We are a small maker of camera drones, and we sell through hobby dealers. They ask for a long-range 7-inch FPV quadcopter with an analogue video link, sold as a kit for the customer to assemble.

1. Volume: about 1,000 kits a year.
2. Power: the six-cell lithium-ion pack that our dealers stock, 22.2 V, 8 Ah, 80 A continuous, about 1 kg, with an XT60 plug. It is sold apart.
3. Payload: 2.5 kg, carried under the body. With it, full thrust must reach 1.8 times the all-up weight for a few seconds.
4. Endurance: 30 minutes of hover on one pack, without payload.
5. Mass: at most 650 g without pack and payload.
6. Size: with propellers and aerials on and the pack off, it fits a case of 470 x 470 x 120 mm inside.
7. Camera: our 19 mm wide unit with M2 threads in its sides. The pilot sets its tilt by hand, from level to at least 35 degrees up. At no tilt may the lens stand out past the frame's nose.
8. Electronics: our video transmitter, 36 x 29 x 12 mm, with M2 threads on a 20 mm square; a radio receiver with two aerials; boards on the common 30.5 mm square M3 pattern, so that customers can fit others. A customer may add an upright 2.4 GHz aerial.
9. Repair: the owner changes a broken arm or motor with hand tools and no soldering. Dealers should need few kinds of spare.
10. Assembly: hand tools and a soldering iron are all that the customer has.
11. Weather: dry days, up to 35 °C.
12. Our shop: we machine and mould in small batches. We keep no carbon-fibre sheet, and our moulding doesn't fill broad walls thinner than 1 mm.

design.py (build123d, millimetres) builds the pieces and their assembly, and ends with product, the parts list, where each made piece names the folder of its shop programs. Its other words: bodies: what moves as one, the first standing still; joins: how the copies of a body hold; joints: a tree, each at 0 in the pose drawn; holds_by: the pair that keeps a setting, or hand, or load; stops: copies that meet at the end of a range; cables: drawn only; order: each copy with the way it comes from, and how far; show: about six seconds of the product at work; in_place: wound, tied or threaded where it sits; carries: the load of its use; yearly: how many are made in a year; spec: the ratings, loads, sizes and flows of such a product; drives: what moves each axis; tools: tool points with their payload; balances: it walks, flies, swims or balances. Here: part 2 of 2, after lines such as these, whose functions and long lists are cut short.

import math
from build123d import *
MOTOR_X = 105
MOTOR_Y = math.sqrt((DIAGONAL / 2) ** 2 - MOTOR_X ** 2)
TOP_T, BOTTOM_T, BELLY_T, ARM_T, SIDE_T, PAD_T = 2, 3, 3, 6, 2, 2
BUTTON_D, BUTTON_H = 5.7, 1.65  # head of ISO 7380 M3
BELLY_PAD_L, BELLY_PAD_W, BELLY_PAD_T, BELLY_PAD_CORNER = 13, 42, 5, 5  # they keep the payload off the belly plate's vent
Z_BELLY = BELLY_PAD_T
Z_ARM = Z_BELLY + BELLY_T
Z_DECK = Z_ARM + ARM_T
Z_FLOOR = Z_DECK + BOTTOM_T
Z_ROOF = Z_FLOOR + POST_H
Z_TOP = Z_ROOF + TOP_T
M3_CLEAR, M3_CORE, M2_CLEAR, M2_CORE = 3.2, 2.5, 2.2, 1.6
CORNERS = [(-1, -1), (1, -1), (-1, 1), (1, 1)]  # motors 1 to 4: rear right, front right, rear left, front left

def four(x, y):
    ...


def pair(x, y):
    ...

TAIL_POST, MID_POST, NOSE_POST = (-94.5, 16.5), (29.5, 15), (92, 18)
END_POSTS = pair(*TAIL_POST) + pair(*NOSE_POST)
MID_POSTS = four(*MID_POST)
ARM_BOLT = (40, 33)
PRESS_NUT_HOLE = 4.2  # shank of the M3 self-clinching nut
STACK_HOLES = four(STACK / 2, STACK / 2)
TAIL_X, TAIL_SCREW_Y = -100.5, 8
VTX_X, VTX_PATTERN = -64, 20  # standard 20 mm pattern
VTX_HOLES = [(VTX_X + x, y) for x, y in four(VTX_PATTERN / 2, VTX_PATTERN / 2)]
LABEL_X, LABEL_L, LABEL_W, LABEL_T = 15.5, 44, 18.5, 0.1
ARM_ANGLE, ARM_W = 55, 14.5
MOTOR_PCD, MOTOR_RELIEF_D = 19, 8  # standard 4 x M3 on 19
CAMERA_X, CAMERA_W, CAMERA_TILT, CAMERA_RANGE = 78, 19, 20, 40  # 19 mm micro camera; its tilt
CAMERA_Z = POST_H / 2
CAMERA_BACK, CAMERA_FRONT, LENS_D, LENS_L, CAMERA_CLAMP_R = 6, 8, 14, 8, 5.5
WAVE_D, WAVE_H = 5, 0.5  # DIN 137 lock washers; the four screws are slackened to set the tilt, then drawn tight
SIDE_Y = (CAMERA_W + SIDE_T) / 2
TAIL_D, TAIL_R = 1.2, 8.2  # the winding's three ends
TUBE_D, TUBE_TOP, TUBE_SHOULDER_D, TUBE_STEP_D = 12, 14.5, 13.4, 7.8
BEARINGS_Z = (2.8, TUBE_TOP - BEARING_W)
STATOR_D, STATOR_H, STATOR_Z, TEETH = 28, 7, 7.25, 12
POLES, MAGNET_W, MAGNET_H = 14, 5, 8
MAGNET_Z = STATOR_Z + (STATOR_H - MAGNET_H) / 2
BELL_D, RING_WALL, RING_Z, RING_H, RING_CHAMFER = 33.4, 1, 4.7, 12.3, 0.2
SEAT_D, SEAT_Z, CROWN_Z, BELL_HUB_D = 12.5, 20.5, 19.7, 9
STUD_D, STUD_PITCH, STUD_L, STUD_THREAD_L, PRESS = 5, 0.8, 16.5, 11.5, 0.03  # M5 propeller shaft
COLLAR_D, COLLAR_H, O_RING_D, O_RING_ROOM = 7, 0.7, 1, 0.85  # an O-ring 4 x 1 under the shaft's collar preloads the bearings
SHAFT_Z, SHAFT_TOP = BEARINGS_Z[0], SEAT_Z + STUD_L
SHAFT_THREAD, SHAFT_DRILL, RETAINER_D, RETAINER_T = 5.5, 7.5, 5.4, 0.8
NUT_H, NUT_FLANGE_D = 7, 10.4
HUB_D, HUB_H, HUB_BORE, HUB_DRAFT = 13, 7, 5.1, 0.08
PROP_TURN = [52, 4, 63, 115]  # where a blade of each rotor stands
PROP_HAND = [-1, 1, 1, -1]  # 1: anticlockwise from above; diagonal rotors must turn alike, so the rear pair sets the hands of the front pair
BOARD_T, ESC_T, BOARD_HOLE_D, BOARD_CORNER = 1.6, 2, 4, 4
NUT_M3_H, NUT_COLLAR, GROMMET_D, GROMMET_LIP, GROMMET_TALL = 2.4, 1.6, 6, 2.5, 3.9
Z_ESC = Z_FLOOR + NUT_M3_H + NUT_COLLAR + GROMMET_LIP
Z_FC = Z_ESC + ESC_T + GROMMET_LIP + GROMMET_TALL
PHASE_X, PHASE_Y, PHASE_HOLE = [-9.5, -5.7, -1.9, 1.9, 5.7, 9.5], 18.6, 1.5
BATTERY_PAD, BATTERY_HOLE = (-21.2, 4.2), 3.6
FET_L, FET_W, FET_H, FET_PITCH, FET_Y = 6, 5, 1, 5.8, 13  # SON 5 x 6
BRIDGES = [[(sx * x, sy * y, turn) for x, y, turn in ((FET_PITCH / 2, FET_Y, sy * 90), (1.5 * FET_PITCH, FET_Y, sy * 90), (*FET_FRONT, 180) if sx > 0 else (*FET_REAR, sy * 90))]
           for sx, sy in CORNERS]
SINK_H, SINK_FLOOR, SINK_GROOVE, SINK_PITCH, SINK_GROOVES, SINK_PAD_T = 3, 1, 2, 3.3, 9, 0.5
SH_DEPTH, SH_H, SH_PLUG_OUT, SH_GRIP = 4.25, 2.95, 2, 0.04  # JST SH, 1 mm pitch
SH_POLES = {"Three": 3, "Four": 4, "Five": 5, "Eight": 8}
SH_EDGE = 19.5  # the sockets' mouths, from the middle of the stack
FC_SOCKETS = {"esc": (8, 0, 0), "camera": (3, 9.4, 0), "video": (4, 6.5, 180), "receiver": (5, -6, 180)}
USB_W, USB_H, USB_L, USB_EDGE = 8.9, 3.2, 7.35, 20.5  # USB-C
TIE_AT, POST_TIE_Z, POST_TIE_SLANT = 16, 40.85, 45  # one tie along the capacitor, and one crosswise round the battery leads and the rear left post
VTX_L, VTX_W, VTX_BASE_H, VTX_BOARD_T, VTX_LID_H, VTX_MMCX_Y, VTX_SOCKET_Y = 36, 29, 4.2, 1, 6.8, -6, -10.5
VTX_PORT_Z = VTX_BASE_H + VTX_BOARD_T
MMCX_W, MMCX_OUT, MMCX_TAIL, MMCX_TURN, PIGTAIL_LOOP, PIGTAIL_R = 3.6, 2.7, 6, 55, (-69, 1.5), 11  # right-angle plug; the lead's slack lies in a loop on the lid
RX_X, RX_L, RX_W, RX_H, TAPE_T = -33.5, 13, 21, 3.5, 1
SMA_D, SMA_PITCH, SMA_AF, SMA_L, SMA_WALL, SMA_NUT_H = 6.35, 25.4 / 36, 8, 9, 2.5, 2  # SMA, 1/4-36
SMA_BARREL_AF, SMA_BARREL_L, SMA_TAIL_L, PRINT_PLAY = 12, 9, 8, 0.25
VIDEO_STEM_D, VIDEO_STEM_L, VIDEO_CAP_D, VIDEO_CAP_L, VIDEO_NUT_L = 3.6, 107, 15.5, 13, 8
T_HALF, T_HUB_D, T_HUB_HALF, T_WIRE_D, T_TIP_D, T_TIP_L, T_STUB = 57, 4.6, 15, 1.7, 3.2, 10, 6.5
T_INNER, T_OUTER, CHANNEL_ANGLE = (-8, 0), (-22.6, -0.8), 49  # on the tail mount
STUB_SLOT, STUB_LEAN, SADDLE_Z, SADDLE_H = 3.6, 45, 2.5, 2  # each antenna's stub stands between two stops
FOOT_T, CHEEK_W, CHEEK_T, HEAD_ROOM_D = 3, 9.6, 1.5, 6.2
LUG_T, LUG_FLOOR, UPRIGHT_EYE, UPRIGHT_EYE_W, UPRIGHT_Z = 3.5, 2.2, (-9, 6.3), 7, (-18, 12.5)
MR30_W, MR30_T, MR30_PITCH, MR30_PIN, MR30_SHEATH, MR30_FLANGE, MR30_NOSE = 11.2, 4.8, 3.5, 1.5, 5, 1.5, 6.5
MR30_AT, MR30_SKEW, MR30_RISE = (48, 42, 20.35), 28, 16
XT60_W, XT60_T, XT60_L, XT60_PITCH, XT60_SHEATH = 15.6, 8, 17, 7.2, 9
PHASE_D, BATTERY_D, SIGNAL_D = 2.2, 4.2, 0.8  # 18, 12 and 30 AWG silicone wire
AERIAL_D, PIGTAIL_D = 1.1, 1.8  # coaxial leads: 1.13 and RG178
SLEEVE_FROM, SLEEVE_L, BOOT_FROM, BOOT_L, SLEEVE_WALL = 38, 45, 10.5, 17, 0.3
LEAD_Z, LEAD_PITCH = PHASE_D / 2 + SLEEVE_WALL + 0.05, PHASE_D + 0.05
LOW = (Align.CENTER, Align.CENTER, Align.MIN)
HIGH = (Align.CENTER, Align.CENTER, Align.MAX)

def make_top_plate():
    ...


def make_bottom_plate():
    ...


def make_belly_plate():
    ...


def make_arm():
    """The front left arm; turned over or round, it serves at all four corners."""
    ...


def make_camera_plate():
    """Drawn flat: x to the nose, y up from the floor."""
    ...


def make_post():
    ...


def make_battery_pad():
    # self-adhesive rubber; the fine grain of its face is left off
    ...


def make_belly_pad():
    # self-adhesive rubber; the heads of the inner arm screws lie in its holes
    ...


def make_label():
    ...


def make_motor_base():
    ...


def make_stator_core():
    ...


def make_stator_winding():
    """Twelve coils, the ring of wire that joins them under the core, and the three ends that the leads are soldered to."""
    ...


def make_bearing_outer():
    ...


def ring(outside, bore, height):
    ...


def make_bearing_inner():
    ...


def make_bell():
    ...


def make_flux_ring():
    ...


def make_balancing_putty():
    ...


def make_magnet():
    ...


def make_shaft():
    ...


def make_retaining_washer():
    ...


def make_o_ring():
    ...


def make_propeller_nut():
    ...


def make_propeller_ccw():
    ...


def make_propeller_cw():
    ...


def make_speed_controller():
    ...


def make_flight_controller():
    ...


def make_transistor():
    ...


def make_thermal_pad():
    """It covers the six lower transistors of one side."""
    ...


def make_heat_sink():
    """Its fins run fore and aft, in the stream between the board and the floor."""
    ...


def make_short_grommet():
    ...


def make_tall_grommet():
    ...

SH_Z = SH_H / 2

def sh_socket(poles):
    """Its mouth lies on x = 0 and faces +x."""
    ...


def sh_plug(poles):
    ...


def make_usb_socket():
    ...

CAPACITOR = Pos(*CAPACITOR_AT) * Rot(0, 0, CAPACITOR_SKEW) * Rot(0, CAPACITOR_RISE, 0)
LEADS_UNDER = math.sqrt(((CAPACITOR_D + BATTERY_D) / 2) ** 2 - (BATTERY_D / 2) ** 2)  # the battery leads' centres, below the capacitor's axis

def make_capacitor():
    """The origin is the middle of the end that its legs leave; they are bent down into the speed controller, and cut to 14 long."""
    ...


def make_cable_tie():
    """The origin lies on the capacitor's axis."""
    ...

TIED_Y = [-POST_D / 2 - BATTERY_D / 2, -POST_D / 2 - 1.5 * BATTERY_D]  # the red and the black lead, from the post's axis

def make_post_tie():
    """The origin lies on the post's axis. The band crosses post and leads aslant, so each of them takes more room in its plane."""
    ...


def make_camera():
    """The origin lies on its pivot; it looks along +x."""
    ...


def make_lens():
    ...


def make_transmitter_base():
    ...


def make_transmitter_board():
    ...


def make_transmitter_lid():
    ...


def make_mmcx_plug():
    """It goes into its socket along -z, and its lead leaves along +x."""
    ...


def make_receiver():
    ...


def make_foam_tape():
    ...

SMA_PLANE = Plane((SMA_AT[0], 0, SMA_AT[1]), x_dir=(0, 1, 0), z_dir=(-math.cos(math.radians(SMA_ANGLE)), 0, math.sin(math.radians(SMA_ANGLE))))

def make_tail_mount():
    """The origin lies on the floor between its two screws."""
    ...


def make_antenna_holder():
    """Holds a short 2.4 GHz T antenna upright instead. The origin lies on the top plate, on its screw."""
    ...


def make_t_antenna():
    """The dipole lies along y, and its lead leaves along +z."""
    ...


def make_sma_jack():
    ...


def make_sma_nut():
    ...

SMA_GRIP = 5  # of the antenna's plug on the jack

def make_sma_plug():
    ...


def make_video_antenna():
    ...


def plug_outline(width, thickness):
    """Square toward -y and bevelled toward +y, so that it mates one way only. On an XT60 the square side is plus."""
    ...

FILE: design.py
def sheath(width, thickness, length, pitch, poles, wire):
    with BuildPart() as cover:
        with BuildSketch(Plane.YZ):
            RectangleRounded(width, thickness, 0.4 * thickness)
            with GridLocations(pitch, 0, poles, 1):
                Circle(wire / 2 + 0.15, mode=Mode.SUBTRACT)
        extrude(amount=length)
        chamfer(cover.faces().sort_by(Axis.X)[0].outer_wire().edges(), 0.6)
    return cover.part


def plug_body(width, thickness, start, depth, pitch, poles, pin, male):
    with BuildPart() as plug:
        with BuildSketch(Plane.YZ.offset(start)):
            RectangleRounded(width + 0.6, thickness + 0.6, 1.2)
        extrude(amount=MR30_FLANGE)
        face = Plane.YZ.offset(start + MR30_FLANGE)
        with BuildSketch(face):
            if male:
                add(plug_outline(width, thickness))
                add(plug_outline(width - 1.4, thickness - 1.4), mode=Mode.SUBTRACT)
            else:
                add(plug_outline(width - 1.4, thickness - 1.4))
                with GridLocations(pitch, 0, poles, 1):
                    Circle(pin / 2, mode=Mode.SUBTRACT)
        extrude(amount=depth)
    return plug.part


def make_mr30_sheath():
    return sheath(MR30_W, MR30_T, MR30_SHEATH, MR30_PITCH, 3, PHASE_D)


def make_mr30_male():
    with BuildPart() as plug:
        add(plug_body(MR30_W, MR30_T, MR30_SHEATH, MR30_NOSE, MR30_PITCH, 3, MR30_PIN, True))
        with BuildSketch(Plane.YZ.offset(MR30_SHEATH + MR30_FLANGE)):
            with GridLocations(MR30_PITCH, 0, 3, 1):
                Circle(MR30_PIN / 2)
        extrude(amount=MR30_NOSE - 1.5)
    return plug.part


def make_mr30_female():
    return plug_body(MR30_W, MR30_T, MR30_SHEATH, MR30_NOSE, MR30_PITCH, 3, MR30_PIN, False)


def make_xt60_sheath():
    return sheath(XT60_W, XT60_T, XT60_SHEATH, XT60_PITCH, 2, BATTERY_D)


def make_xt60_plug():
    return plug_body(XT60_W, XT60_T, XT60_SHEATH, XT60_L - MR30_FLANGE, XT60_PITCH, 2, 3.5, True)


def make_xt60_pin():
    with BuildPart() as pin:
        Cylinder(1.75, 13, align=LOW)
        fillet(pin.edges().group_by(Axis.Z)[-1], 0.8)
        with Locations((0, 0, 13)):
            Box(0.4, 4, 12, mode=Mode.SUBTRACT)
            Box(4, 0.4, 12, mode=Mode.SUBTRACT)
    return pin.part


def flat_sleeve(length):
    """Shrunk round three leads that lie side by side."""
    with BuildPart() as sleeve:
        with BuildSketch(Plane.YZ):
            with Locations((0, LEAD_Z)):
                SlotCenterToCenter(2 * LEAD_PITCH, 2 * LEAD_Z)
                SlotCenterToCenter(2 * LEAD_PITCH, 2 * (LEAD_Z - SLEEVE_WALL), mode=Mode.SUBTRACT)
        extrude(amount=-length)
    return sleeve.part


def make_lead_sleeve():
    return flat_sleeve(SLEEVE_L)


def make_lead_boot():
    return flat_sleeve(BOOT_L)


# ---------------------------------------------------------------- standard fasteners
def button_screw(length):
    with BuildPart() as screw:
        with BuildSketch(Plane.XZ):
            with BuildLine():
                Polyline((1.2, BUTTON_H), (0, BUTTON_H), (0, -length), (1.15, -length), (1.5, 0.35 - length), (1.5, 0), (BUTTON_D / 2, 0), (BUTTON_D / 2, 0.3))
                RadiusArc((BUTTON_D / 2, 0.3), (1.2, BUTTON_H), -3)
            make_face()
        revolve(axis=Axis.Z)
        with BuildSketch(Plane.XY.offset(BUTTON_H)):
            RegularPolygon(1, 6, major_radius=False)
        extrude(amount=-1.1, mode=Mode.SUBTRACT)
    return screw.part


def cap_screw_m2(length):
    with BuildPart() as screw:
        Cylinder(1.9, 2, align=LOW)
        chamfer(screw.edges().group_by(Axis.Z)[-1], 0.2)
        Cylinder(1, length, align=HIGH)
        with BuildSketch(Plane.XY.offset(2)):
            RegularPolygon(0.75, 6, major_radius=False)
        extrude(amount=-1.1, mode=Mode.SUBTRACT)
    return screw.part


def make_lock_nut():
    with BuildPart() as nut:
        with BuildSketch():
            RegularPolygon(2.75, 6, major_radius=False)
        extrude(amount=NUT_M3_H)
        with Locations((0, 0, NUT_M3_H)):
            Cone(2.6, 2.2, NUT_COLLAR, align=LOW)
        Cylinder(1.5, 10, mode=Mode.SUBTRACT)
    return nut.part


def make_press_nut():
    with BuildPart() as nut:
        Cylinder(3.15, 1.5, align=LOW)
        Cylinder(PRESS_NUT_HOLE / 2, 0.9, align=HIGH)
        Cylinder(1.5, 4, mode=Mode.SUBTRACT)
    return nut.part


# ---------------------------------------------------------------- places
OVER = Rot(180, 0, 0)


def aim(at, heading, pitch=0, roll=0):
    """Points a plug's +x along a compass heading, raised by pitch."""
    return Pos(*at) * Rot(0, 0, heading) * Rot(0, -pitch, 0) * Rot(roll, 0, 0)


def socket_place(name):
    _, offset, facing = FC_SOCKETS[name]
    return Pos(0, 0, Z_FC + BOARD_T) * Rot(0, 0, facing) * Pos(SH_EDGE, offset, 0)


ARMS = [Pos(0, 0, Z_ARM) * Rot(0, 0, 180), Pos(0, 0, Z_DECK) * OVER, Pos(0, 0, Z_DECK) * Rot(0, 180, 0), Pos(0, 0, Z_ARM)]
ARM_HEADINGS = [180 + ARM_ANGLE, -ARM_ANGLE, 180 - ARM_ANGLE, ARM_ANGLE]
MOTORS = [Pos(x, y, Z_DECK) * Rot(0, 0, heading) for (x, y), heading in zip(four(MOTOR_X, MOTOR_Y), ARM_HEADINGS)]
ROTORS = [Pos(x, y, Z_DECK) * Rot(0, 0, turn) for (x, y), turn in zip(four(MOTOR_X, MOTOR_Y), PROP_TURN)]
CAMERA = Pos(CAMERA_X, 0, Z_FLOOR + CAMERA_Z) * Rot(0, -CAMERA_TILT, 0)
CAMERA_SCREWS = [CAMERA * Pos(x, side * (CAMERA_W / 2 + SIDE_T), 0) * Rot(-90 * side, 0, 0) for x in (0, CAMERA_CLAMP_R) for side in (-1, 1)]
TAIL = Pos(TAIL_X, 0, Z_FLOOR)
SMA = TAIL * SMA_PLANE.location
T_ANTENNAS = [TAIL * Pos(T_INNER[0], 0, T_INNER[1]) * Rot(0, STUB_LEAN, 0), TAIL * Pos(T_OUTER[0], 0, T_OUTER[1]) * Rot(0, 90 - CHANNEL_ANGLE, 0)]
VTX = Pos(VTX_X, 0, Z_FLOOR)
MMCX = VTX * Pos(-VTX_L / 2, VTX_MMCX_Y, VTX_PORT_Z + 2) * Rot(0, -90, 0) * Rot(0, 0, MMCX_TURN)
VTX_SOCKET = VTX * Pos(VTX_L / 2, VTX_SOCKET_Y, VTX_PORT_Z)
ESC_SOCKET = Pos(SH_EDGE, 0, Z_ESC) * OVER
CAMERA_SOCKET = CAMERA * Pos(-CAMERA_BACK, 0, -SH_Z) * Rot(0, 0, 180)
XT60 = aim((-141, 11.5, 42.85), 172, 6)
POST_TIE = Pos(*TAIL_POST, POST_TIE_Z)
MALES = [aim((sx * MR30_AT[0], sy * MR30_AT[1], MR30_AT[2]), -sy * (90 + sx * MR30_SKEW), MR30_RISE) for sx, sy in CORNERS]
MATED = Pos(2 * (MR30_SHEATH + MR30_FLANGE) + MR30_NOSE, 0, 0) * Rot(0, 180, 0)
FEMALES = [place * MATED for place in MALES]

if __name__ == "__main__":
    arm, post, camera_plate, belly_pad = make_arm(), make_post(), make_camera_plate(), make_belly_pad()
    screw = {length: button_screw(length) for length in (6, 8, 10, 12, 16, 30)}
    small_screw = {length: cap_screw_m2(length) for length in (5, 6)}
    lock_nut, press_nut, wave_washer = make_lock_nut(), make_press_nut(), ring(WAVE_D, M2_CLEAR, WAVE_H)
    base, core, winding, outer_ring, inner_ring = make_motor_base(), make_stator_core(), make_stator_winding(), make_bearing_outer(), make_bearing_inner()
    bell, flux_ring, magnet, shaft, washer = make_bell(), make_flux_ring(), make_magnet(), make_shaft(), make_retaining_washer()
    prop_cw, prop_ccw, prop_nut = make_propeller_cw(), make_propeller_ccw(), make_propeller_nut()
    short_grommet, tall_grommet, transistor = make_short_grommet(), make_tall_grommet(), make_transistor()
    socket, plug = {n: sh_socket(n) for n in SH_POLES.values()}, {n: sh_plug(n) for n in SH_POLES.values()}
    male, female, mr30_sheath, pin = make_mr30_male(), make_mr30_female(), make_mr30_sheath(), make_xt60_pin()
    sleeve, boot, t_antenna = make_lead_sleeve(), make_lead_boot(), make_t_antenna()
    o_ring, putty, thermal_pad = make_o_ring(), make_balancing_putty(), make_thermal_pad()
    assembly = Compound(children=[
        Pos(0, 0, Z_DECK) * make_bottom_plate(),  # Bottom plate-1
        Pos(0, 0, Z_BELLY) * make_belly_plate(),  # Belly plate-1
        *[Pos(x, 0, Z_BELLY - BELLY_PAD_T) * belly_pad for x in (-MID_POST[0], MID_POST[0])],  # Belly pad
        Pos(0, 0, Z_ROOF) * make_top_plate(),  # Top plate-1
        *[place * arm for place in ARMS],  # Arm
        *[Pos(x, y, Z_FLOOR) * post for x, y in MID_POSTS + END_POSTS],  # Post
        *[Pos(CAMERA_X, y + SIDE_T / 2, Z_FLOOR) * Rot(90, 0, 0) * camera_plate for y in (-SIDE_Y, SIDE_Y)],  # Camera plate
        Pos(0, 0, Z_TOP) * make_battery_pad(),  # Battery pad-1
        Pos(LABEL_X, 0, Z_TOP + PAD_T) * make_label(),  # Label-1
        *[Pos(x, y, Z_FLOOR) * press_nut for x, y in four(*ARM_BOLT)],  # Press nut
        *[Pos(x, y, Z_BELLY) * OVER * screw[16] for x, y in MID_POSTS],  # Inner arm screw
        *[Pos(x, y, Z_ARM) * OVER * screw[12] for x, y in four(*ARM_BOLT)],  # Outer arm screw
        *[Pos(x, y, Z_DECK) * OVER * screw[8] for x, y in END_POSTS],  # End screw
        *[Pos(x, y, Z_TOP) * screw[6] for x, y in MID_POSTS + END_POSTS if (x, y) != TAIL_POST],  # Top screw
        Pos(*TAIL_POST, Z_TOP + LUG_FLOOR) * screw[10],  # Holder screw-1
        *[place * base for place in MOTORS],  # Motor base
        *[place * Pos(0, 0, STATOR_Z) * core for place in MOTORS],  # Stator core
        *[place * Pos(0, 0, STATOR_Z) * winding for place in MOTORS],  # Stator winding
        *[place * Pos(0, 0, z) * outer_ring for place in MOTORS for z in BEARINGS_Z],  # Bearing outer ring
        *[place * Pos(0, 0, z) * inner_ring for place in ROTORS for z in BEARINGS_Z],  # Bearing inner ring
        *[place * Rot(0, 0, 45 + 90 * k) * Pos(MOTOR_PCD / 2, 0, -ARM_T) * OVER * screw[10] for place in MOTORS for k in range(4)],  # Motor screw
        *[place * shaft for place in ROTORS],  # Shaft
        *[place * bell for place in ROTORS],  # Bell
        *[place * Pos(0, 0, RING_Z) * flux_ring for place in ROTORS],  # Flux ring
        *[place * Rot(0, 0, 360 * k / POLES) * Pos(0, 0, MAGNET_Z) * magnet for place in ROTORS for k in range(POLES)],  # Magnet
        *[place * Pos(0, 0, MAGNET_Z - 0.2) * putty for place in ROTORS],  # Balancing putty
        *[place * Pos(0, 0, TUBE_TOP + O_RING_ROOM / 2) * o_ring for place in ROTORS],  # Preload ring
        *[place * Pos(0, 0, SHAFT_Z - RETAINER_T) * washer for place in ROTORS],  # Retaining washer
        *[place * Pos(0, 0, SHAFT_Z - RETAINER_T) * OVER * small_screw[5] for place in ROTORS],  # Shaft screw
        *[place * Pos(0, 0, SEAT_Z) * prop_cw for place, hand in zip(ROTORS, PROP_HAND) if hand < 0],  # Propeller CW
        *[place * Pos(0, 0, SEAT_Z) * prop_ccw for place, hand in zip(ROTORS, PROP_HAND) if hand > 0],  # Propeller CCW
        *[place * Pos(0, 0, SEAT_Z + HUB_H) * prop_nut for place in ROTORS],  # Propeller nut
        *[place * Pos(-BOOT_FROM, 0, 0) * boot for place in MOTORS],  # Lead boot
        *[place * Pos(-SLEEVE_FROM, 0, 0) * sleeve for place in MOTORS],  # Lead sleeve
        *[place * male for place in MALES],  # MR30 male
        *[place * female for place in FEMALES],  # MR30 female
        *[place * mr30_sheath for place in MALES],  # MR30 male sheath
        *[place * mr30_sheath for place in FEMALES],  # MR30 female sheath
        *[Pos(x, y, Z_DECK) * OVER * screw[30] for x, y in STACK_HOLES],  # Stack screw
        *[Pos(x, y, Z_FLOOR) * lock_nut for x, y in STACK_HOLES],  # Stack nut
        *[Pos(x, y, Z_ESC - GROMMET_LIP) * short_grommet for x, y in STACK_HOLES],  # Short grommet
        *[Pos(x, y, Z_FC - GROMMET_TALL) * tall_grommet for x, y in STACK_HOLES],  # Tall grommet
        *[Pos(x, y, Z_FC + BOARD_T + GROMMET_LIP) * lock_nut for x, y in STACK_HOLES],  # Stack lock nut
        Pos(0, 0, Z_ESC) * make_speed_controller(),  # Speed controller-1
        *[Pos(x, y, Z_ESC + z) * Rot(0, 0, turn) * transistor for z in (-FET_H, ESC_T) for bridge in BRIDGES for x, y, turn in bridge],  # Transistor
        *[Pos(0, 0, Z_ESC - FET_H - SINK_PAD_T / 2) * Rot(turn, 0, 0) * thermal_pad for turn in (180, 0)],  # Thermal pad
        Pos(0, 0, Z_ESC - FET_H - SINK_PAD_T) * OVER * make_heat_sink(),  # Heat sink-1
        CAPACITOR * make_capacitor(),  # Capacitor-1
        CAPACITOR * Pos(-TIE_AT, 0, 0) * make_cable_tie(),  # Cable tie-1
        POST_TIE * Rot(0, POST_TIE_SLANT, 0) * make_post_tie(),  # Post tie-1
        Pos(0, 0, Z_FC) * make_flight_controller(),  # Flight controller-1
        Pos(0, USB_EDGE, Z_FC + BOARD_T) * Rot(0, 0, 90) * make_usb_socket(),  # USB socket-1
        *[place * socket[8] for place in (ESC_SOCKET, socket_place("esc"))],  # Eight-way socket
        socket_place("receiver") * socket[5],  # Five-way socket-1
        socket_place("video") * socket[4],  # Four-way socket-1
        socket_place("camera") * socket[3],  # Three-way socket-1
        *[place * plug[8] for place in (ESC_SOCKET, socket_place("esc"))],  # Eight-way plug
        socket_place("receiver") * plug[5],  # Five-way plug-1
        *[place * plug[4] for place in (socket_place("video"), VTX_SOCKET)],  # Four-way plug
        *[place * plug[3] for place in (socket_place("camera"), CAMERA_SOCKET)],  # Three-way plug
        XT60 * make_xt60_plug(),  # XT60 plug-1
        XT60 * make_xt60_sheath(),  # XT60 sheath-1
        *[XT60 * Pos(XT60_SHEATH + MR30_FLANGE, y, 0) * Rot(0, 90, 0) * pin for y in (-XT60_PITCH / 2, XT60_PITCH / 2)],  # XT60 pin
        CAMERA * make_camera(),  # Camera-1
        CAMERA * Pos(CAMERA_FRONT + LENS_L - 0.8, 0, 0) * Rot(0, 90, 0) * make_lens(),  # Lens-1
        *[place * wave_washer for place in CAMERA_SCREWS],  # Camera washer
        *[place * Pos(0, 0, WAVE_H) * small_screw[6] for place in CAMERA_SCREWS],  # Camera screw
        VTX * make_transmitter_base(),  # Transmitter base-1
        VTX * Pos(0, 0, VTX_BASE_H) * make_transmitter_board(),  # Transmitter board-1
        VTX * Pos(0, 0, VTX_PORT_Z) * make_transmitter_lid(),  # Transmitter lid-1
        *[Pos(x, y, Z_DECK) * OVER * small_screw[6] for x, y in VTX_HOLES],  # Transmitter screw
        MMCX * make_mmcx_plug(),  # MMCX plug-1
        Pos(RX_X, 0, Z_FLOOR) * make_foam_tape(),  # Foam tape-1
        Pos(RX_X, 0, Z_FLOOR + TAPE_T) * make_receiver(),  # Receiver-1
        TAIL * make_tail_mount(),  # Tail mount-1
        *[Pos(x, y, Z_FLOOR + FOOT_T) * screw[12] for x, y in pair(TAIL_X, TAIL_SCREW_Y)],  # Tail screw
        *[Pos(x, y, Z_DECK) * OVER * lock_nut for x, y in pair(TAIL_X, TAIL_SCREW_Y)],  # Tail nut
        *[place * t_antenna for place in T_ANTENNAS],  # T antenna
        SMA * make_sma_jack(),  # SMA jack-1
        SMA * make_sma_nut(),  # SMA nut-1
        SMA * Pos(0, 0, SMA_L - SMA_GRIP) * make_sma_plug(),  # SMA plug-1
        SMA * Pos(0, 0, SMA_L - SMA_GRIP + VIDEO_NUT_L) * make_video_antenna(),  # Video antenna-1
        Pos(*TAIL_POST, Z_TOP) * make_antenna_holder(),  # Antenna holder-1
    ])


# ---------------------------------------------------------------- leads
def stop(place, at=(0, 0, 0), way=(1, 0, 0), body="frame"):
    """A point of a lead and its direction there, given in the coordinates of a place."""
    point = (place * Pos(*at)).position
    direction = ((place * Pos(Vector(at) + Vector(way))).position - point).normalized()
    return [body, [round(v, 2) for v in point], [round(v, 3) for v in direction]]


def via(at, way):
    return stop(Location(), at, way)


def lead(d, colour, *stops):
    return {"d": d, "finish": colour + " rubber", "through": list(stops)}


def motor_leads(n):
    """From the winding's ends, under the base's bridge and through boot and sleeve to the male plug."""
    back = (-1, 0, 0)
    return [lead(PHASE_D, "black", stop(MOTORS[n], (-TAIL_R, k * LEAD_PITCH, LEAD_Z), back), stop(MOTORS[n], (-SLEEVE_FROM - SLEEVE_L, k * LEAD_PITCH, LEAD_Z), back),
                 stop(MALES[n], (0, -k * MR30_PITCH, 0)), stop(MALES[n], (MR30_SHEATH, -k * MR30_PITCH, 0)))
            for k in (-1, 0, 1)]


def controller_leads(n):
    """From the pads inward over the transistors, out between the grommets and round the post to the female plug."""
    (sx, sy), top, leads = CORNERS[n], Z_ESC + ESC_T, []
    for k in range(3):
        lane, hole = 11.1 - k * PHASE_D, (k - 1) * MR30_PITCH * sx * sy
        way = [((PHASE_X[5 - k], PHASE_Y, 1.4), (0, -1, 0.4)), ((11.4 - 2.6 * k, 13 - 1.3 * k, 2.7), (1, -1, 0.1)), ((16.2 + k, lane, 3), (1, 0, 0.1)),
               ((27 + 0.3 * k, lane + 0.1 * k, 2.6 + 0.8 * k), (1, 0, -0.1)), ((33 + 1.7 * k, lane + 1.8 + 0.7 * k, 1.6 - 0.4 * k), (1, 0.8, -0.3))]
        leads.append(lead(PHASE_D, "black", *[via((sx * x, sy * y, top + z), (sx * u, sy * v, w)) for (x, y, z), (u, v, w) in way],
                          stop(FEMALES[n], (0, hole, 0)), stop(FEMALES[n], (MR30_SHEATH, hole, 0))))
    return leads


def battery_lead(side, colour):
    """Soldered into its pad, tied under the capacitor and tied to the post, which takes the pull of the plug. side 1 is plus, and goes to the plug's square side."""
    (x, y), back, half, pole = BATTERY_PAD, (-1, 0, 0), side * BATTERY_D / 2, -side * XT60_PITCH / 2
    return lead(BATTERY_D, colour, via((x, side * y, Z_ESC + ESC_T + 1.2), (-1, -0.35 * side, 0.15)), stop(CAPACITOR, (-TIE_AT, half, -LEADS_UNDER), back),
                stop(aim((-56, -6.5, 34.35), 175, 12), (0, -half, 0)), stop(aim((-74, 2, 38.85), 145, 10), (0, -half, 0)), stop(POST_TIE, (4, TIED_Y[side < 0], 0), back),
                stop(XT60, (0, pole, 0)), stop(XT60, (XT60_SHEATH, pole, 0)))


def harness(colours, start, end, *between, turn=1, body="frame"):
    """Signal wires side by side, from one plug to another; a pole without a colour stays empty."""
    wires = []
    for k, colour in enumerate(colours):
        y = k - (len(colours) - 1) / 2
        if colour:
            wires.append(lead(SIGNAL_D, colour, stop(start, (SH_PLUG_OUT, y, SH_Z)), *[stop(place, (0, y, 0)) for place in between],
                              stop(end, (SH_PLUG_OUT, -turn * y, SH_Z), (-1, 0, 0), body)))
    return wires


RX_TOP = Z_FLOOR + TAPE_T + RX_H
RX_PADS = Pos(RX_X - 5.5, 6, RX_TOP) * Rot(0, -90, 0) * Pos(-SH_PLUG_OUT, 0, -SH_Z)


LID_Z = Z_FLOOR + VTX_PORT_Z + VTX_LID_H


def aerial_lead(n):
    """From the receiver over the transmitter's lid, past its plug and between the legs of the tail mount."""
    y, z, back = 0.6 - 1.2 * n, LID_Z + AERIAL_D / 2, (-1, 0, 0)
    tail = [via((TAIL_X + 3, 0, Z_FLOOR + 6.5), (-1, 0.1, 0))] if n == 0 else [via((TAIL_X + 1, -2, Z_FLOOR + 7.5), (-1, 0.1, 0)), via((TAIL_X - 10, 0, Z_FLOOR + 8), (-1, 0.1, 0))]
    return lead(AERIAL_D, "black", via((RX_X - 3, y, RX_TOP), (-1, 0, 0.5)), via((VTX_X + VTX_L / 2 - 1, y, z), back), via((VTX_X - VTX_L / 2, y - 10, z), back),
                *tail, stop(T_ANTENNAS[n], (0, 0, T_STUB), (0, 0, -1)))


def pigtail():
    """A stock lead of 100; the plug is pushed on last, and pulls off without moving the jack."""
    loop = [Pos(*PIGTAIL_LOOP, LID_Z + AERIAL_D + PIGTAIL_D / 2) * Rot(0, 0, angle) for angle in range(135, -91, -45)]
    return lead(PIGTAIL_D, "black", stop(MMCX, (MMCX_TAIL, 0, MMCX_OUT)), *[stop(place, (PIGTAIL_R, 0, 0), (0, -1, 0)) for place in loop],
                via((VTX_X - VTX_L / 2 - 1, VTX_MMCX_Y, loop[0].position.Z), (-1, 0.45, 0)), stop(SMA, (0, 0, -SMA_WALL - SMA_TAIL_L), UP))


# ---------------------------------------------------------------- product
def copies(name, count, first=1):
    return [f"{name}-{k}" for k in range(first, first + count)]


def thread(male, d, pitch, start, end):
    return {"male": male, "d": d, "pitch": pitch, "from": list(start), "to": list(end)}


def made(folder, material, finish, **more):
    return {"folder": folder, "material": material, "finish": finish, **more}


def bought(name, material, finish, grams, **more):
    return {"bought": name, "material": material, "finish": finish, "grams": grams, **more}


def put(names, way=(0, 0, 1), travel=40):
    return {"put": [names] if isinstance(names, str) else names, "from": [round(v, 4) for v in way], "travel": travel}


def group(name, *steps):
    return {"group": name, "steps": list(steps)}


def way_of(place, way=(1, 0, 0)):
    return stop(place, way=way)[2]


UP, DOWN = (0, 0, 1), (0, 0, -1)
LAMINATE = "phenolic laminate"
CARBON, BLACK, GREY, YELLOW, CREAM = "#1e1f21 plastic", "#17171a plastic", "#333336 plastic", "#f7bd1c plastic", "#e8e2d0 plastic"
ANODISED, PAINTED = "#232326 anodised", "#232326 paint"
STATOR, TRANSMITTER, CAMERA_UNIT = "wound stator 2807, 12 slots, 1300 KV, 25 V 45 A", "video transmitter 5.8 GHz 1.6 W, 7 to 36 V", "FPV camera 19 x 19 with M2 brass inserts, 5 V 0.1 A"
XT60_UNIT, VIDEO_UNIT = "XT60H battery plug, male, 60 A", "video antenna 5.8 GHz RHCP with SMA plug"
MALE_UNIT, FEMALE_UNIT = (f"MR30 motor plug with sheath, {kind}, 3 poles, 15 A, 30 A in bursts" for kind in ("male", "female"))
ROTOR_NAMES = ["rear right rotor", "front right rotor", "rear left rotor", "front left rotor"]
PROPELLERS = ["Propeller CW-1", "Propeller CCW-1", "Propeller CCW-2", "Propeller CW-2"]


def rotor_copies(n):
    return [*[f"{name}-{n + 1}" for name in ("Bell", "Shaft", "Flux ring", "Balancing putty", "Preload ring", "Retaining washer", "Shaft screw", "Propeller nut")], PROPELLERS[n],
            *copies("Magnet", POLES, n * POLES + 1), *copies("Bearing inner ring", 2, 2 * n + 1)]


def motor_joins(n):
    k = n + 1
    return [[f"Stator core-{k}", f"Motor base-{k}", "glue"], [f"Shaft-{k}", f"Bell-{k}", "press"], [f"Flux ring-{k}", f"Bell-{k}", "glue"],
            [f"Balancing putty-{k}", f"Flux ring-{k}", "glue"],
            *[[name, f"Flux ring-{k}", "glue"] for name in copies("Magnet", POLES, n * POLES + 1)],
            *[[name, f"Motor base-{k}", "press"] for name in copies("Bearing outer ring", 2, 2 * n + 1)],
            [f"Press nut-{k}", "Bottom plate-1", "press"],
            [f"Shaft screw-{k}", f"Shaft-{k}", "glue"], *[[name, f"Motor base-{k}", "glue"] for name in copies("Motor screw", 4, 4 * n + 1)],
            [f"Inner arm screw-{k}", f"Post-{k}", "glue"], [f"End screw-{k}", f"Post-{k + 4}", "glue"], [f"Outer arm screw-{k}", f"Press nut-{k}", "glue"],
            # the sleeves stick to the arm on double-sided tape, which isn't drawn
            [f"Lead sleeve-{k}", f"Arm-{k}", "glue"], [f"Lead boot-{k}", f"Arm-{k}", "glue"]]


def motor_steps(n):
    k = n + 1
    rotor = group(f"rotor {k}", put(f"Bell-{k}"), put(f"Shaft-{k}", DOWN), put(f"Flux ring-{k}", DOWN), put(copies("Magnet", POLES, n * POLES + 1), DOWN),
                  put(f"Balancing putty-{k}", DOWN, 10), put(f"Preload ring-{k}", DOWN))
    motor = group(f"motor {k}", put(f"Motor base-{k}"),
                  put([f"Bearing outer ring-{2 * k - 1}", f"Bearing inner ring-{2 * k - 1}"], DOWN), put([f"Bearing outer ring-{2 * k}", f"Bearing inner ring-{2 * k}"]),
                  put([f"Stator core-{k}", f"Stator winding-{k}"]), put(f"Lead boot-{k}", DOWN), rotor, put(f"@rotor {k}"), put(f"Retaining washer-{k}", DOWN), put(f"Shaft screw-{k}", DOWN))
    return [motor, put(f"@motor {k}"), put(copies("Motor screw", 4, 4 * n + 1), DOWN), put(f"Lead sleeve-{k}")]


def plug_steps(n):
    k = n + 1
    return [put([f"MR30 male-{k}", f"MR30 male sheath-{k}"], UP, 20), put([f"MR30 female-{k}", f"MR30 female sheath-{k}"], way_of(FEMALES[n], (-1, 0, 0)), 8)]


SMA_OUT = way_of(SMA, UP)

product = {
    "name": "7-inch FPV quadcopter",
    "yearly": 1000,
    "pieces": {
        "Bottom plate": made("bottom_plate", LAMINATE, CARBON),
        "Belly plate": made("belly_plate", LAMINATE, CARBON),
        "Top plate": made("top_plate", LAMINATE, CARBON),
        "Arm": made("arm", LAMINATE, CARBON),
        "Camera plate": made("camera_plate", LAMINATE, CARBON),
        "Post": made("post", "aluminium 6061-T6", ANODISED),
        "Battery pad": made("battery_pad", "rubber EPDM", "#303032 rubber"),
        "Belly pad": made("belly_pad", "rubber EPDM", "#303032 rubber"),
        "Motor base": made("motor_base", "aluminium 7075-T6", ANODISED),
        "Bell": made("bell", "aluminium 7075-T6", ANODISED),
        "Flux ring": made("flux_ring", "mild steel S235", PAINTED),
        "Shaft": made("shaft", "stainless steel 420", "stainless steel", threads=[thread(True, STUD_D, STUD_PITCH, (0, 0, SHAFT_TOP - STUD_THREAD_L), (0, 0, SHAFT_TOP))]),

        "Propeller CW": made("propeller_cw", "PC", "#2a2a2c plastic"),
        "Propeller CCW": made("propeller_ccw", "PC", "#2a2a2c plastic"),
        "Speed controller": made("speed_controller", "FR4", BLACK),
        "Flight controller": made("flight_controller", "FR4", BLACK),
        "Heat sink": made("heat_sink", "aluminium 6061-T6", ANODISED),
        "Tail mount": made("tail_mount", "PA12", BLACK),
        "Antenna holder": made("antenna_holder", "PA12", BLACK),
        "Label": bought("self-adhesive label 44 x 18.5", "PET", "white plastic", 0.1),
        "Press nut": {"bought": "CLINCH M3"},
        "Inner arm screw": {"bought": "ISO7380 M3x16"},
        "Outer arm screw": {"bought": "ISO7380 M3x12"},
        "End screw": {"bought": "ISO7380 M3x8"},
        "Top screw": {"bought": "ISO7380 M3x6", "finish": "nickel"},
        "Holder screw": {"bought": "ISO7380 M3x10", "finish": "nickel"},
        "Motor screw": {"bought": "ISO7380 M3x10"},
        "Tail screw": {"bought": "ISO7380 M3x12", "finish": "nickel"},
        "Stack screw": {"bought": "ISO7380 M3x30"},
        "Stack nut": {"bought": "ISO10511 M3", "finish": "blackened steel"},
        "Stack lock nut": {"bought": "ISO10511 M3", "finish": "blackened steel"},
        "Tail nut": {"bought": "ISO10511 M3", "finish": "blackened steel"},
        "Shaft screw": {"bought": "ISO4762 M2x5"},
        "Camera screw": {"bought": "ISO4762 M2x6", "finish": "blackened steel"},
        "Camera washer": {"bought": "DIN137 M2", "finish": "blackened steel"},
        "Transmitter screw": {"bought": "ISO4762 M2x6"},
        "Bearing outer ring": {"bought": "BEARING 684"},
        "Bearing inner ring": {"bought": "BEARING 684"},
        "Stator core": bought(STATOR, "electrical steel", "dark grey paint", 12.5),
        "Stator winding": bought(STATOR, "copper", "copper", 10),
        "Magnet": bought("arc magnet N52H 5 x 8 x 1.3", "neodymium", "nickel", 0.4),
        "Balancing putty": bought("epoxy balancing putty", "epoxy", "#3f6fb0 plastic", 0.02),
        "Preload ring": {"bought": "ORING 4x1"},
        "Retaining washer": bought("brass washer 2.2 x 5.4 x 0.8", "brass", "brass", 0.13),
        "Propeller nut": bought("flanged nylon-insert lock nut M5, aluminium", "aluminium", ANODISED, 0.7, threads=[thread(False, STUD_D, STUD_PITCH, (0, 0, 0), (0, 0, NUT_H))]),
        "Lead boot": bought("heat-shrink sleeve 6 x 17", "polyolefin", BLACK, 0.15),
        "Lead sleeve": bought("heat-shrink sleeve 6 x 45", "polyolefin", "#45423f plastic", 0.4),
        "MR30 male": bought(MALE_UNIT, "PA6", YELLOW, 1.1),
        "MR30 male sheath": bought(MALE_UNIT, "PA6", GREY, 0.2),
        "MR30 female": bought(FEMALE_UNIT, "PA6", YELLOW, 1.0),
        "MR30 female sheath": bought(FEMALE_UNIT, "PA6", GREY, 0.2),
        "XT60 plug": bought(XT60_UNIT, "PA6", YELLOW, 1.4),
        "XT60 sheath": bought(XT60_UNIT, "PA6", GREY, 0.6),
        "XT60 pin": bought(XT60_UNIT, "brass", "gold", 1.1),
        "Short grommet": bought("silicone damping grommet M3 x 7", "silicone", "black rubber", 0.12),
        "Tall grommet": bought("silicone damping grommet M3 x 8", "silicone", "black rubber", 0.15),
        "Transistor": bought("MOSFET CSD18509Q5B, 40 V 100 A, 1.2 mOhm", "epoxy", BLACK, 0.1),
        "Thermal pad": bought("thermal pad 0.5, adhesive both sides", "silicone", "grey rubber", 0.3),
        "Capacitor": bought("electrolytic capacitor 1000 uF 35 V, low ESR", "aluminium", "#2c3a2e plastic", 2.8),
        **{name: bought("cable tie 2.5 x 100, nylon, 80 N", "PA6", BLACK, 0.3, flexible=True) for name in ("Cable tie", "Post tie")},
        "USB socket": bought("USB-C socket, 16 pins", "stainless steel", "stainless steel", 0.8),
        **{f"{word}-way socket": bought(f"JST SH socket, {n} poles", "PA6", CREAM, 0.03 * n) for word, n in SH_POLES.items()},
        **{f"{word}-way plug": bought(f"JST SH plug, {n} poles", "PA6", CREAM, 0.02 * n) for word, n in SH_POLES.items()},
        "Camera": bought(CAMERA_UNIT, "ABS", BLACK, 5.5, threads=[thread(False, 2, 0.4, (x, side * CAMERA_W / 2, 0), (x, side * (CAMERA_W / 2 - 4), 0)) for x in (0, CAMERA_CLAMP_R) for side in (-1, 1)]),
        "Lens": bought(CAMERA_UNIT, "glass", "clear", 0.1),
        "Transmitter base": bought(TRANSMITTER, "aluminium", ANODISED, 3, threads=[thread(False, 2, 0.4, (x, y, 0), (x, y, VTX_BASE_H - 0.4)) for x, y in four(VTX_PATTERN / 2, VTX_PATTERN / 2)]),
        "Transmitter board": bought(TRANSMITTER, "FR4", "#a8232c plastic", 3),
        "Transmitter lid": bought(TRANSMITTER, "aluminium", ANODISED, 4),
        "MMCX plug": bought("right-angle MMCX plug of the RG178 pigtail, 100 long", "brass", "gold", 0.6),
        "SMA jack": bought("SMA bulkhead jack of the RG178 pigtail", "brass", "gold", 2.6, threads=[thread(True, SMA_D, SMA_PITCH, (0, 0, -SMA_WALL), (0, 0, SMA_L))]),
        "SMA nut": bought("SMA panel nut 1/4-36 with washer", "brass", "gold", 0.5, threads=[thread(False, SMA_D, SMA_PITCH, (0, 0, 0), (0, 0, SMA_NUT_H))]),
        "SMA plug": bought(VIDEO_UNIT, "brass", "gold", 2.4, threads=[thread(False, SMA_D, SMA_PITCH, (0, 0, 0), (0, 0, SMA_GRIP))]),
        "Video antenna": bought(VIDEO_UNIT, "PC", GREY, 7),
        "T antenna": bought("T dipole antenna with U.FL lead", "TPU", BLACK, 1.8),
        "Receiver": bought("diversity radio receiver, ExpressLRS, 5 V 0.1 A", "FR4", BLACK, 2),
        "Foam tape": bought("double-sided foam tape 1 mm", "foam", "black rubber", 0.05),
    },
    "bodies": {"frame": ["Bottom plate-1"], **{name: rotor_copies(n) for n, name in enumerate(ROTOR_NAMES)},
               "camera": ["Camera-1", "Lens-1", "Three-way plug-2", *copies("Camera screw", 4), *copies("Camera washer", 4)]},
    "joins": [*[join for n in range(4) for join in motor_joins(n)],
              ["Battery pad-1", "Top plate-1", "glue"], ["Label-1", "Battery pad-1", "glue"],
              *[[name, "Belly plate-1", "glue"] for name in copies("Belly pad", 2)],
              ["Foam tape-1", "Bottom plate-1", "glue"], ["Receiver-1", "Foam tape-1", "glue"],
              *[[name, "Speed controller-1", "solder"] for name in (*copies("Transistor", 24), "Capacitor-1", "Eight-way socket-1")],
              *[[name, "Flight controller-1", "solder"] for name in ("USB socket-1", "Eight-way socket-2", "Five-way socket-1", "Four-way socket-1", "Three-way socket-1")],
              *[[f"Thermal pad-{k + 1}", name, "glue"] for k in range(2) for name in (*copies("Transistor", 6, 6 * k + 1), "Heat sink-1")],
              *[[name.replace("socket", "plug"), name, "press"] for name in (*copies("Eight-way socket", 2), "Five-way socket-1", "Four-way socket-1", "Three-way socket-1")],
              ["Four-way plug-2", "Transmitter lid-1", "press"], ["MMCX plug-1", "Transmitter lid-1", "press"], ["Three-way plug-2", "Camera-1", "press"],
              *[[f"MR30 female-{k}", f"MR30 male-{k}", "press"] for k in range(1, 5)],
              ["Cable tie-1", "Capacitor-1", "tie"], ["Post tie-1", "Post-6", "tie"],
              ["T antenna-1", "Tail mount-1", "snap"], ["T antenna-2", "Tail mount-1", "snap"]],
    "joints": [*[{"name": name, "type": "hinge", "on": "frame", "moves": name, "at": [x, y, Z_DECK + STATOR_Z], "axis": [0, 0, hand]}
                 for name, (x, y), hand in zip(ROTOR_NAMES, four(MOTOR_X, MOTOR_Y), PROP_HAND)],
               {"name": "camera tilt", "type": "hinge", "on": "frame", "moves": "camera", "at": [CAMERA_X, 0, Z_FLOOR + CAMERA_Z], "axis": [0, -1, 0],
                "range": [-CAMERA_TILT, CAMERA_RANGE - CAMERA_TILT], "holds_by": ["Camera plate-1", "Camera-1"]}],
    "stops": [{"joint": "camera tilt", "at": at, "between": ["Camera screw-3", "Camera plate-1"]} for at in (-CAMERA_TILT, CAMERA_RANGE - CAMERA_TILT)],
    # 1300 rpm/V on 22.2 V; 7.3 mN m/A at 25 A, and at 45 A for the peak. The propeller takes 0.12 N m (16 A) at a fully laden hover and 0.24 (33 A) at its full 20 N.
    "drives": [{"joint": name, "by": [f"Stator core-{n + 1}", f"Flux ring-{n + 1}"], "rated": 0.18, "peak": 0.33, "speed": 1300 * 22.2 * 6} for n, name in enumerate(ROTOR_NAMES)],
    "tools": [{"on": "Belly plate-1", "at": [0, 0, Z_BELLY], "payload_kg": 2.5}],
    "balances": True,
    "carries": [{"on": ["Top plate-1"], "newtons": 10}, {"on": ["Belly plate-1"], "newtons": 25}],  # battery, payload
    # Supply rails
    #   22.2 V (25.2 V full), 43 A at a fully laden hover and 125 A for seconds at full thrust: six-cell pack strapped on the pad, sold apart -> XT60 (60 A, 180 A in bursts)
    #     -> 12 AWG pair -> speed controller, laid out for 100 A without a break and 180 A at the peak, with its capacitor, a 26 V clamp and a trip at 200 A
    #   22.2 V, 1 A: speed controller -> eight-way harness -> flight controller
    #   5 V, 2 A and 9 V, 2 A: the flight controller's converters; 3.3 V, 0.6 A from its regulator, and 3.3 V, 0.1 A on the speed controller
    # Loads and signals
    #   motors 1 to 4: one three-phase bridge of 40 V transistors each, 13 A rms a lead at a fully laden hover and 27 A for seconds at full thrust -> three 18 AWG leads -> MR30 pair -> sleeve on the arm -> winding; no brake or encoder, comparators find the back-EMF's zero crossings
    #   throttle 1 to 4, telemetry and current: eight-way harness
    #   throttle limit, set by the shop in the flight controller: after a few seconds at full thrust, 60 A in all and an average of 15 A a motor lead
    #   camera: 5 V, ground, video on the three-way harness; video transmitter: 9 V, ground, video, serial port 4 on a four-way harness, RG178 to its antenna
    #   receiver: 5 V, ground, serial port 2 on four wires in a five-way plug, one coaxial lead to each T antenna; satellite module: solder pads, serial port 1
    #   set-up: USB-C on the flight controller, with a TVS array on its data lines
    #   stop: disarming or loss of the radio link stops the bridges, and pulling the XT60 cuts all; like all its kind, it has no fuse
    "cables": [*[wire for n in range(4) for wire in motor_leads(n) + controller_leads(n)],
               battery_lead(1, "#d8402c"), battery_lead(-1, "black"),
               *harness(["red", "black", "white", "white", "white", "white", "yellow", "green"], socket_place("esc"), ESC_SOCKET, aim((28, 0, 28.35), 0, -90)),
               *harness(["red", "black", "yellow"], socket_place("camera"), CAMERA_SOCKET, aim((45, 5, 36.35), -10), body="camera"),
               *harness(["red", "black", "yellow", "white"], socket_place("video"), VTX_SOCKET, aim((-36, -10.5, 32.85), 190, -30)),
               *harness(["red", "black", "yellow", "white", None], socket_place("receiver"), RX_PADS, aim((-33, 7.3, 33.85), 180, -20)),
               aerial_lead(0), aerial_lead(1), pigtail()],
    "order": [
        put("Bottom plate-1"), put(copies("Press nut", 4)), put(copies("Stack screw", 4), DOWN), put(copies("Stack nut", 4)),
        *[put(f"{name}-{k}", DOWN) for k in range(1, 5) for name in ("Arm", "Outer arm screw")], put("Belly plate-1", DOWN), put(copies("Belly pad", 2), DOWN),
        *[step for k, screw in enumerate(copies("Inner arm screw", 4) + copies("End screw", 4), 1) for step in (put(f"Post-{k}"), put(screw, DOWN))],  # each is held by its knurl
        *[step for n in range(4) for step in motor_steps(n)],
        group("transmitter", put(["Transmitter base-1", "Transmitter board-1", "Transmitter lid-1"]), put("Four-way plug-2", (1, 0, 0), 10)),
        put("@transmitter"), put(copies("Transmitter screw", 4), DOWN), put("Foam tape-1"), put("Receiver-1"),
        group("tail", put("Tail mount-1"), put("SMA jack-1", [-v for v in SMA_OUT], 25), put("SMA nut-1", SMA_OUT, 15),
              put("T antenna-1", DOWN, 15), put("T antenna-2", way_of(T_ANTENNAS[1], (-1, 0, 0)), 15)),
        put("@tail"), put(copies("Tail screw", 2)), put(copies("Tail nut", 2), DOWN), put("MMCX plug-1", (-1, 0, 0), 6),
        group("speed controller", put("Speed controller-1"), put([*copies("Transistor", 12), "Eight-way socket-1"], DOWN), put(copies("Transistor", 12, 13)),
              put(copies("Thermal pad", 2), DOWN), put("Heat sink-1", DOWN), put("Capacitor-1"), put(copies("Short grommet", 4)), put("Eight-way plug-1", (1, 0, 0), 10)),
        put("@speed controller"),
        *[step for n in range(4) for step in plug_steps(n)],
        group("flight controller", put("Flight controller-1"), put(["USB socket-1", "Eight-way socket-2", "Five-way socket-1", "Four-way socket-1", "Three-way socket-1"]),
              put(copies("Tall grommet", 4), DOWN), put(["Five-way plug-1", "Four-way plug-1"], (-1, 0, 0), 4)),
        put("@flight controller"), put(copies("Stack lock nut", 4)), put(["Eight-way plug-2", "Three-way plug-1"], (1, 0, 0), 4),
        put(["XT60 plug-1", "XT60 sheath-1", *copies("XT60 pin", 2)]), {"put": ["Cable tie-1", "Post tie-1"], "in_place": "tied"},
        group("camera", put(["Camera-1", "Lens-1"]), put("Three-way plug-2", way_of(CAMERA_SOCKET), 10), put("Camera plate-1", (0, -1, 0)), put("Camera plate-2", (0, 1, 0)),
              *[put([f"{name}-{k}", f"{name}-{k + 2}"], (0, side, 0)) for name in ("Camera washer", "Camera screw") for k, side in ((1, -1), (2, 1))]),
        put("@camera"), put(["SMA plug-1", "Video antenna-1"], SMA_OUT),
        put("Top plate-1"), put("Battery pad-1"), put("Label-1"), put(copies("Top screw", 7)), put("Antenna holder-1"), put("Holder screw-1"),
        put(PROPELLERS), put(copies("Propeller nut", 4))],
    "show": [{"move": {"camera tilt": 15}, "seconds": 0.8},
             {"move": {name: 360 for name in ROTOR_NAMES}, "seconds": 1.2},
             {"move": {name: 3960 for name in ROTOR_NAMES}, "seconds": 3.2, "steady": True},
             {"move": {"camera tilt": -10, **{name: 4320 for name in ROTOR_NAMES}}, "seconds": 0.8}],
    "spec": {"grams": 555, "volts": 22.2,
             "loads": [{"on": f"Arm-{n + 1}", "newtons": 20, "way": list(UP), "at": [x, y, Z_DECK]} for n, (x, y) in enumerate(four(MOTOR_X, MOTOR_Y))]},  # full thrust
}
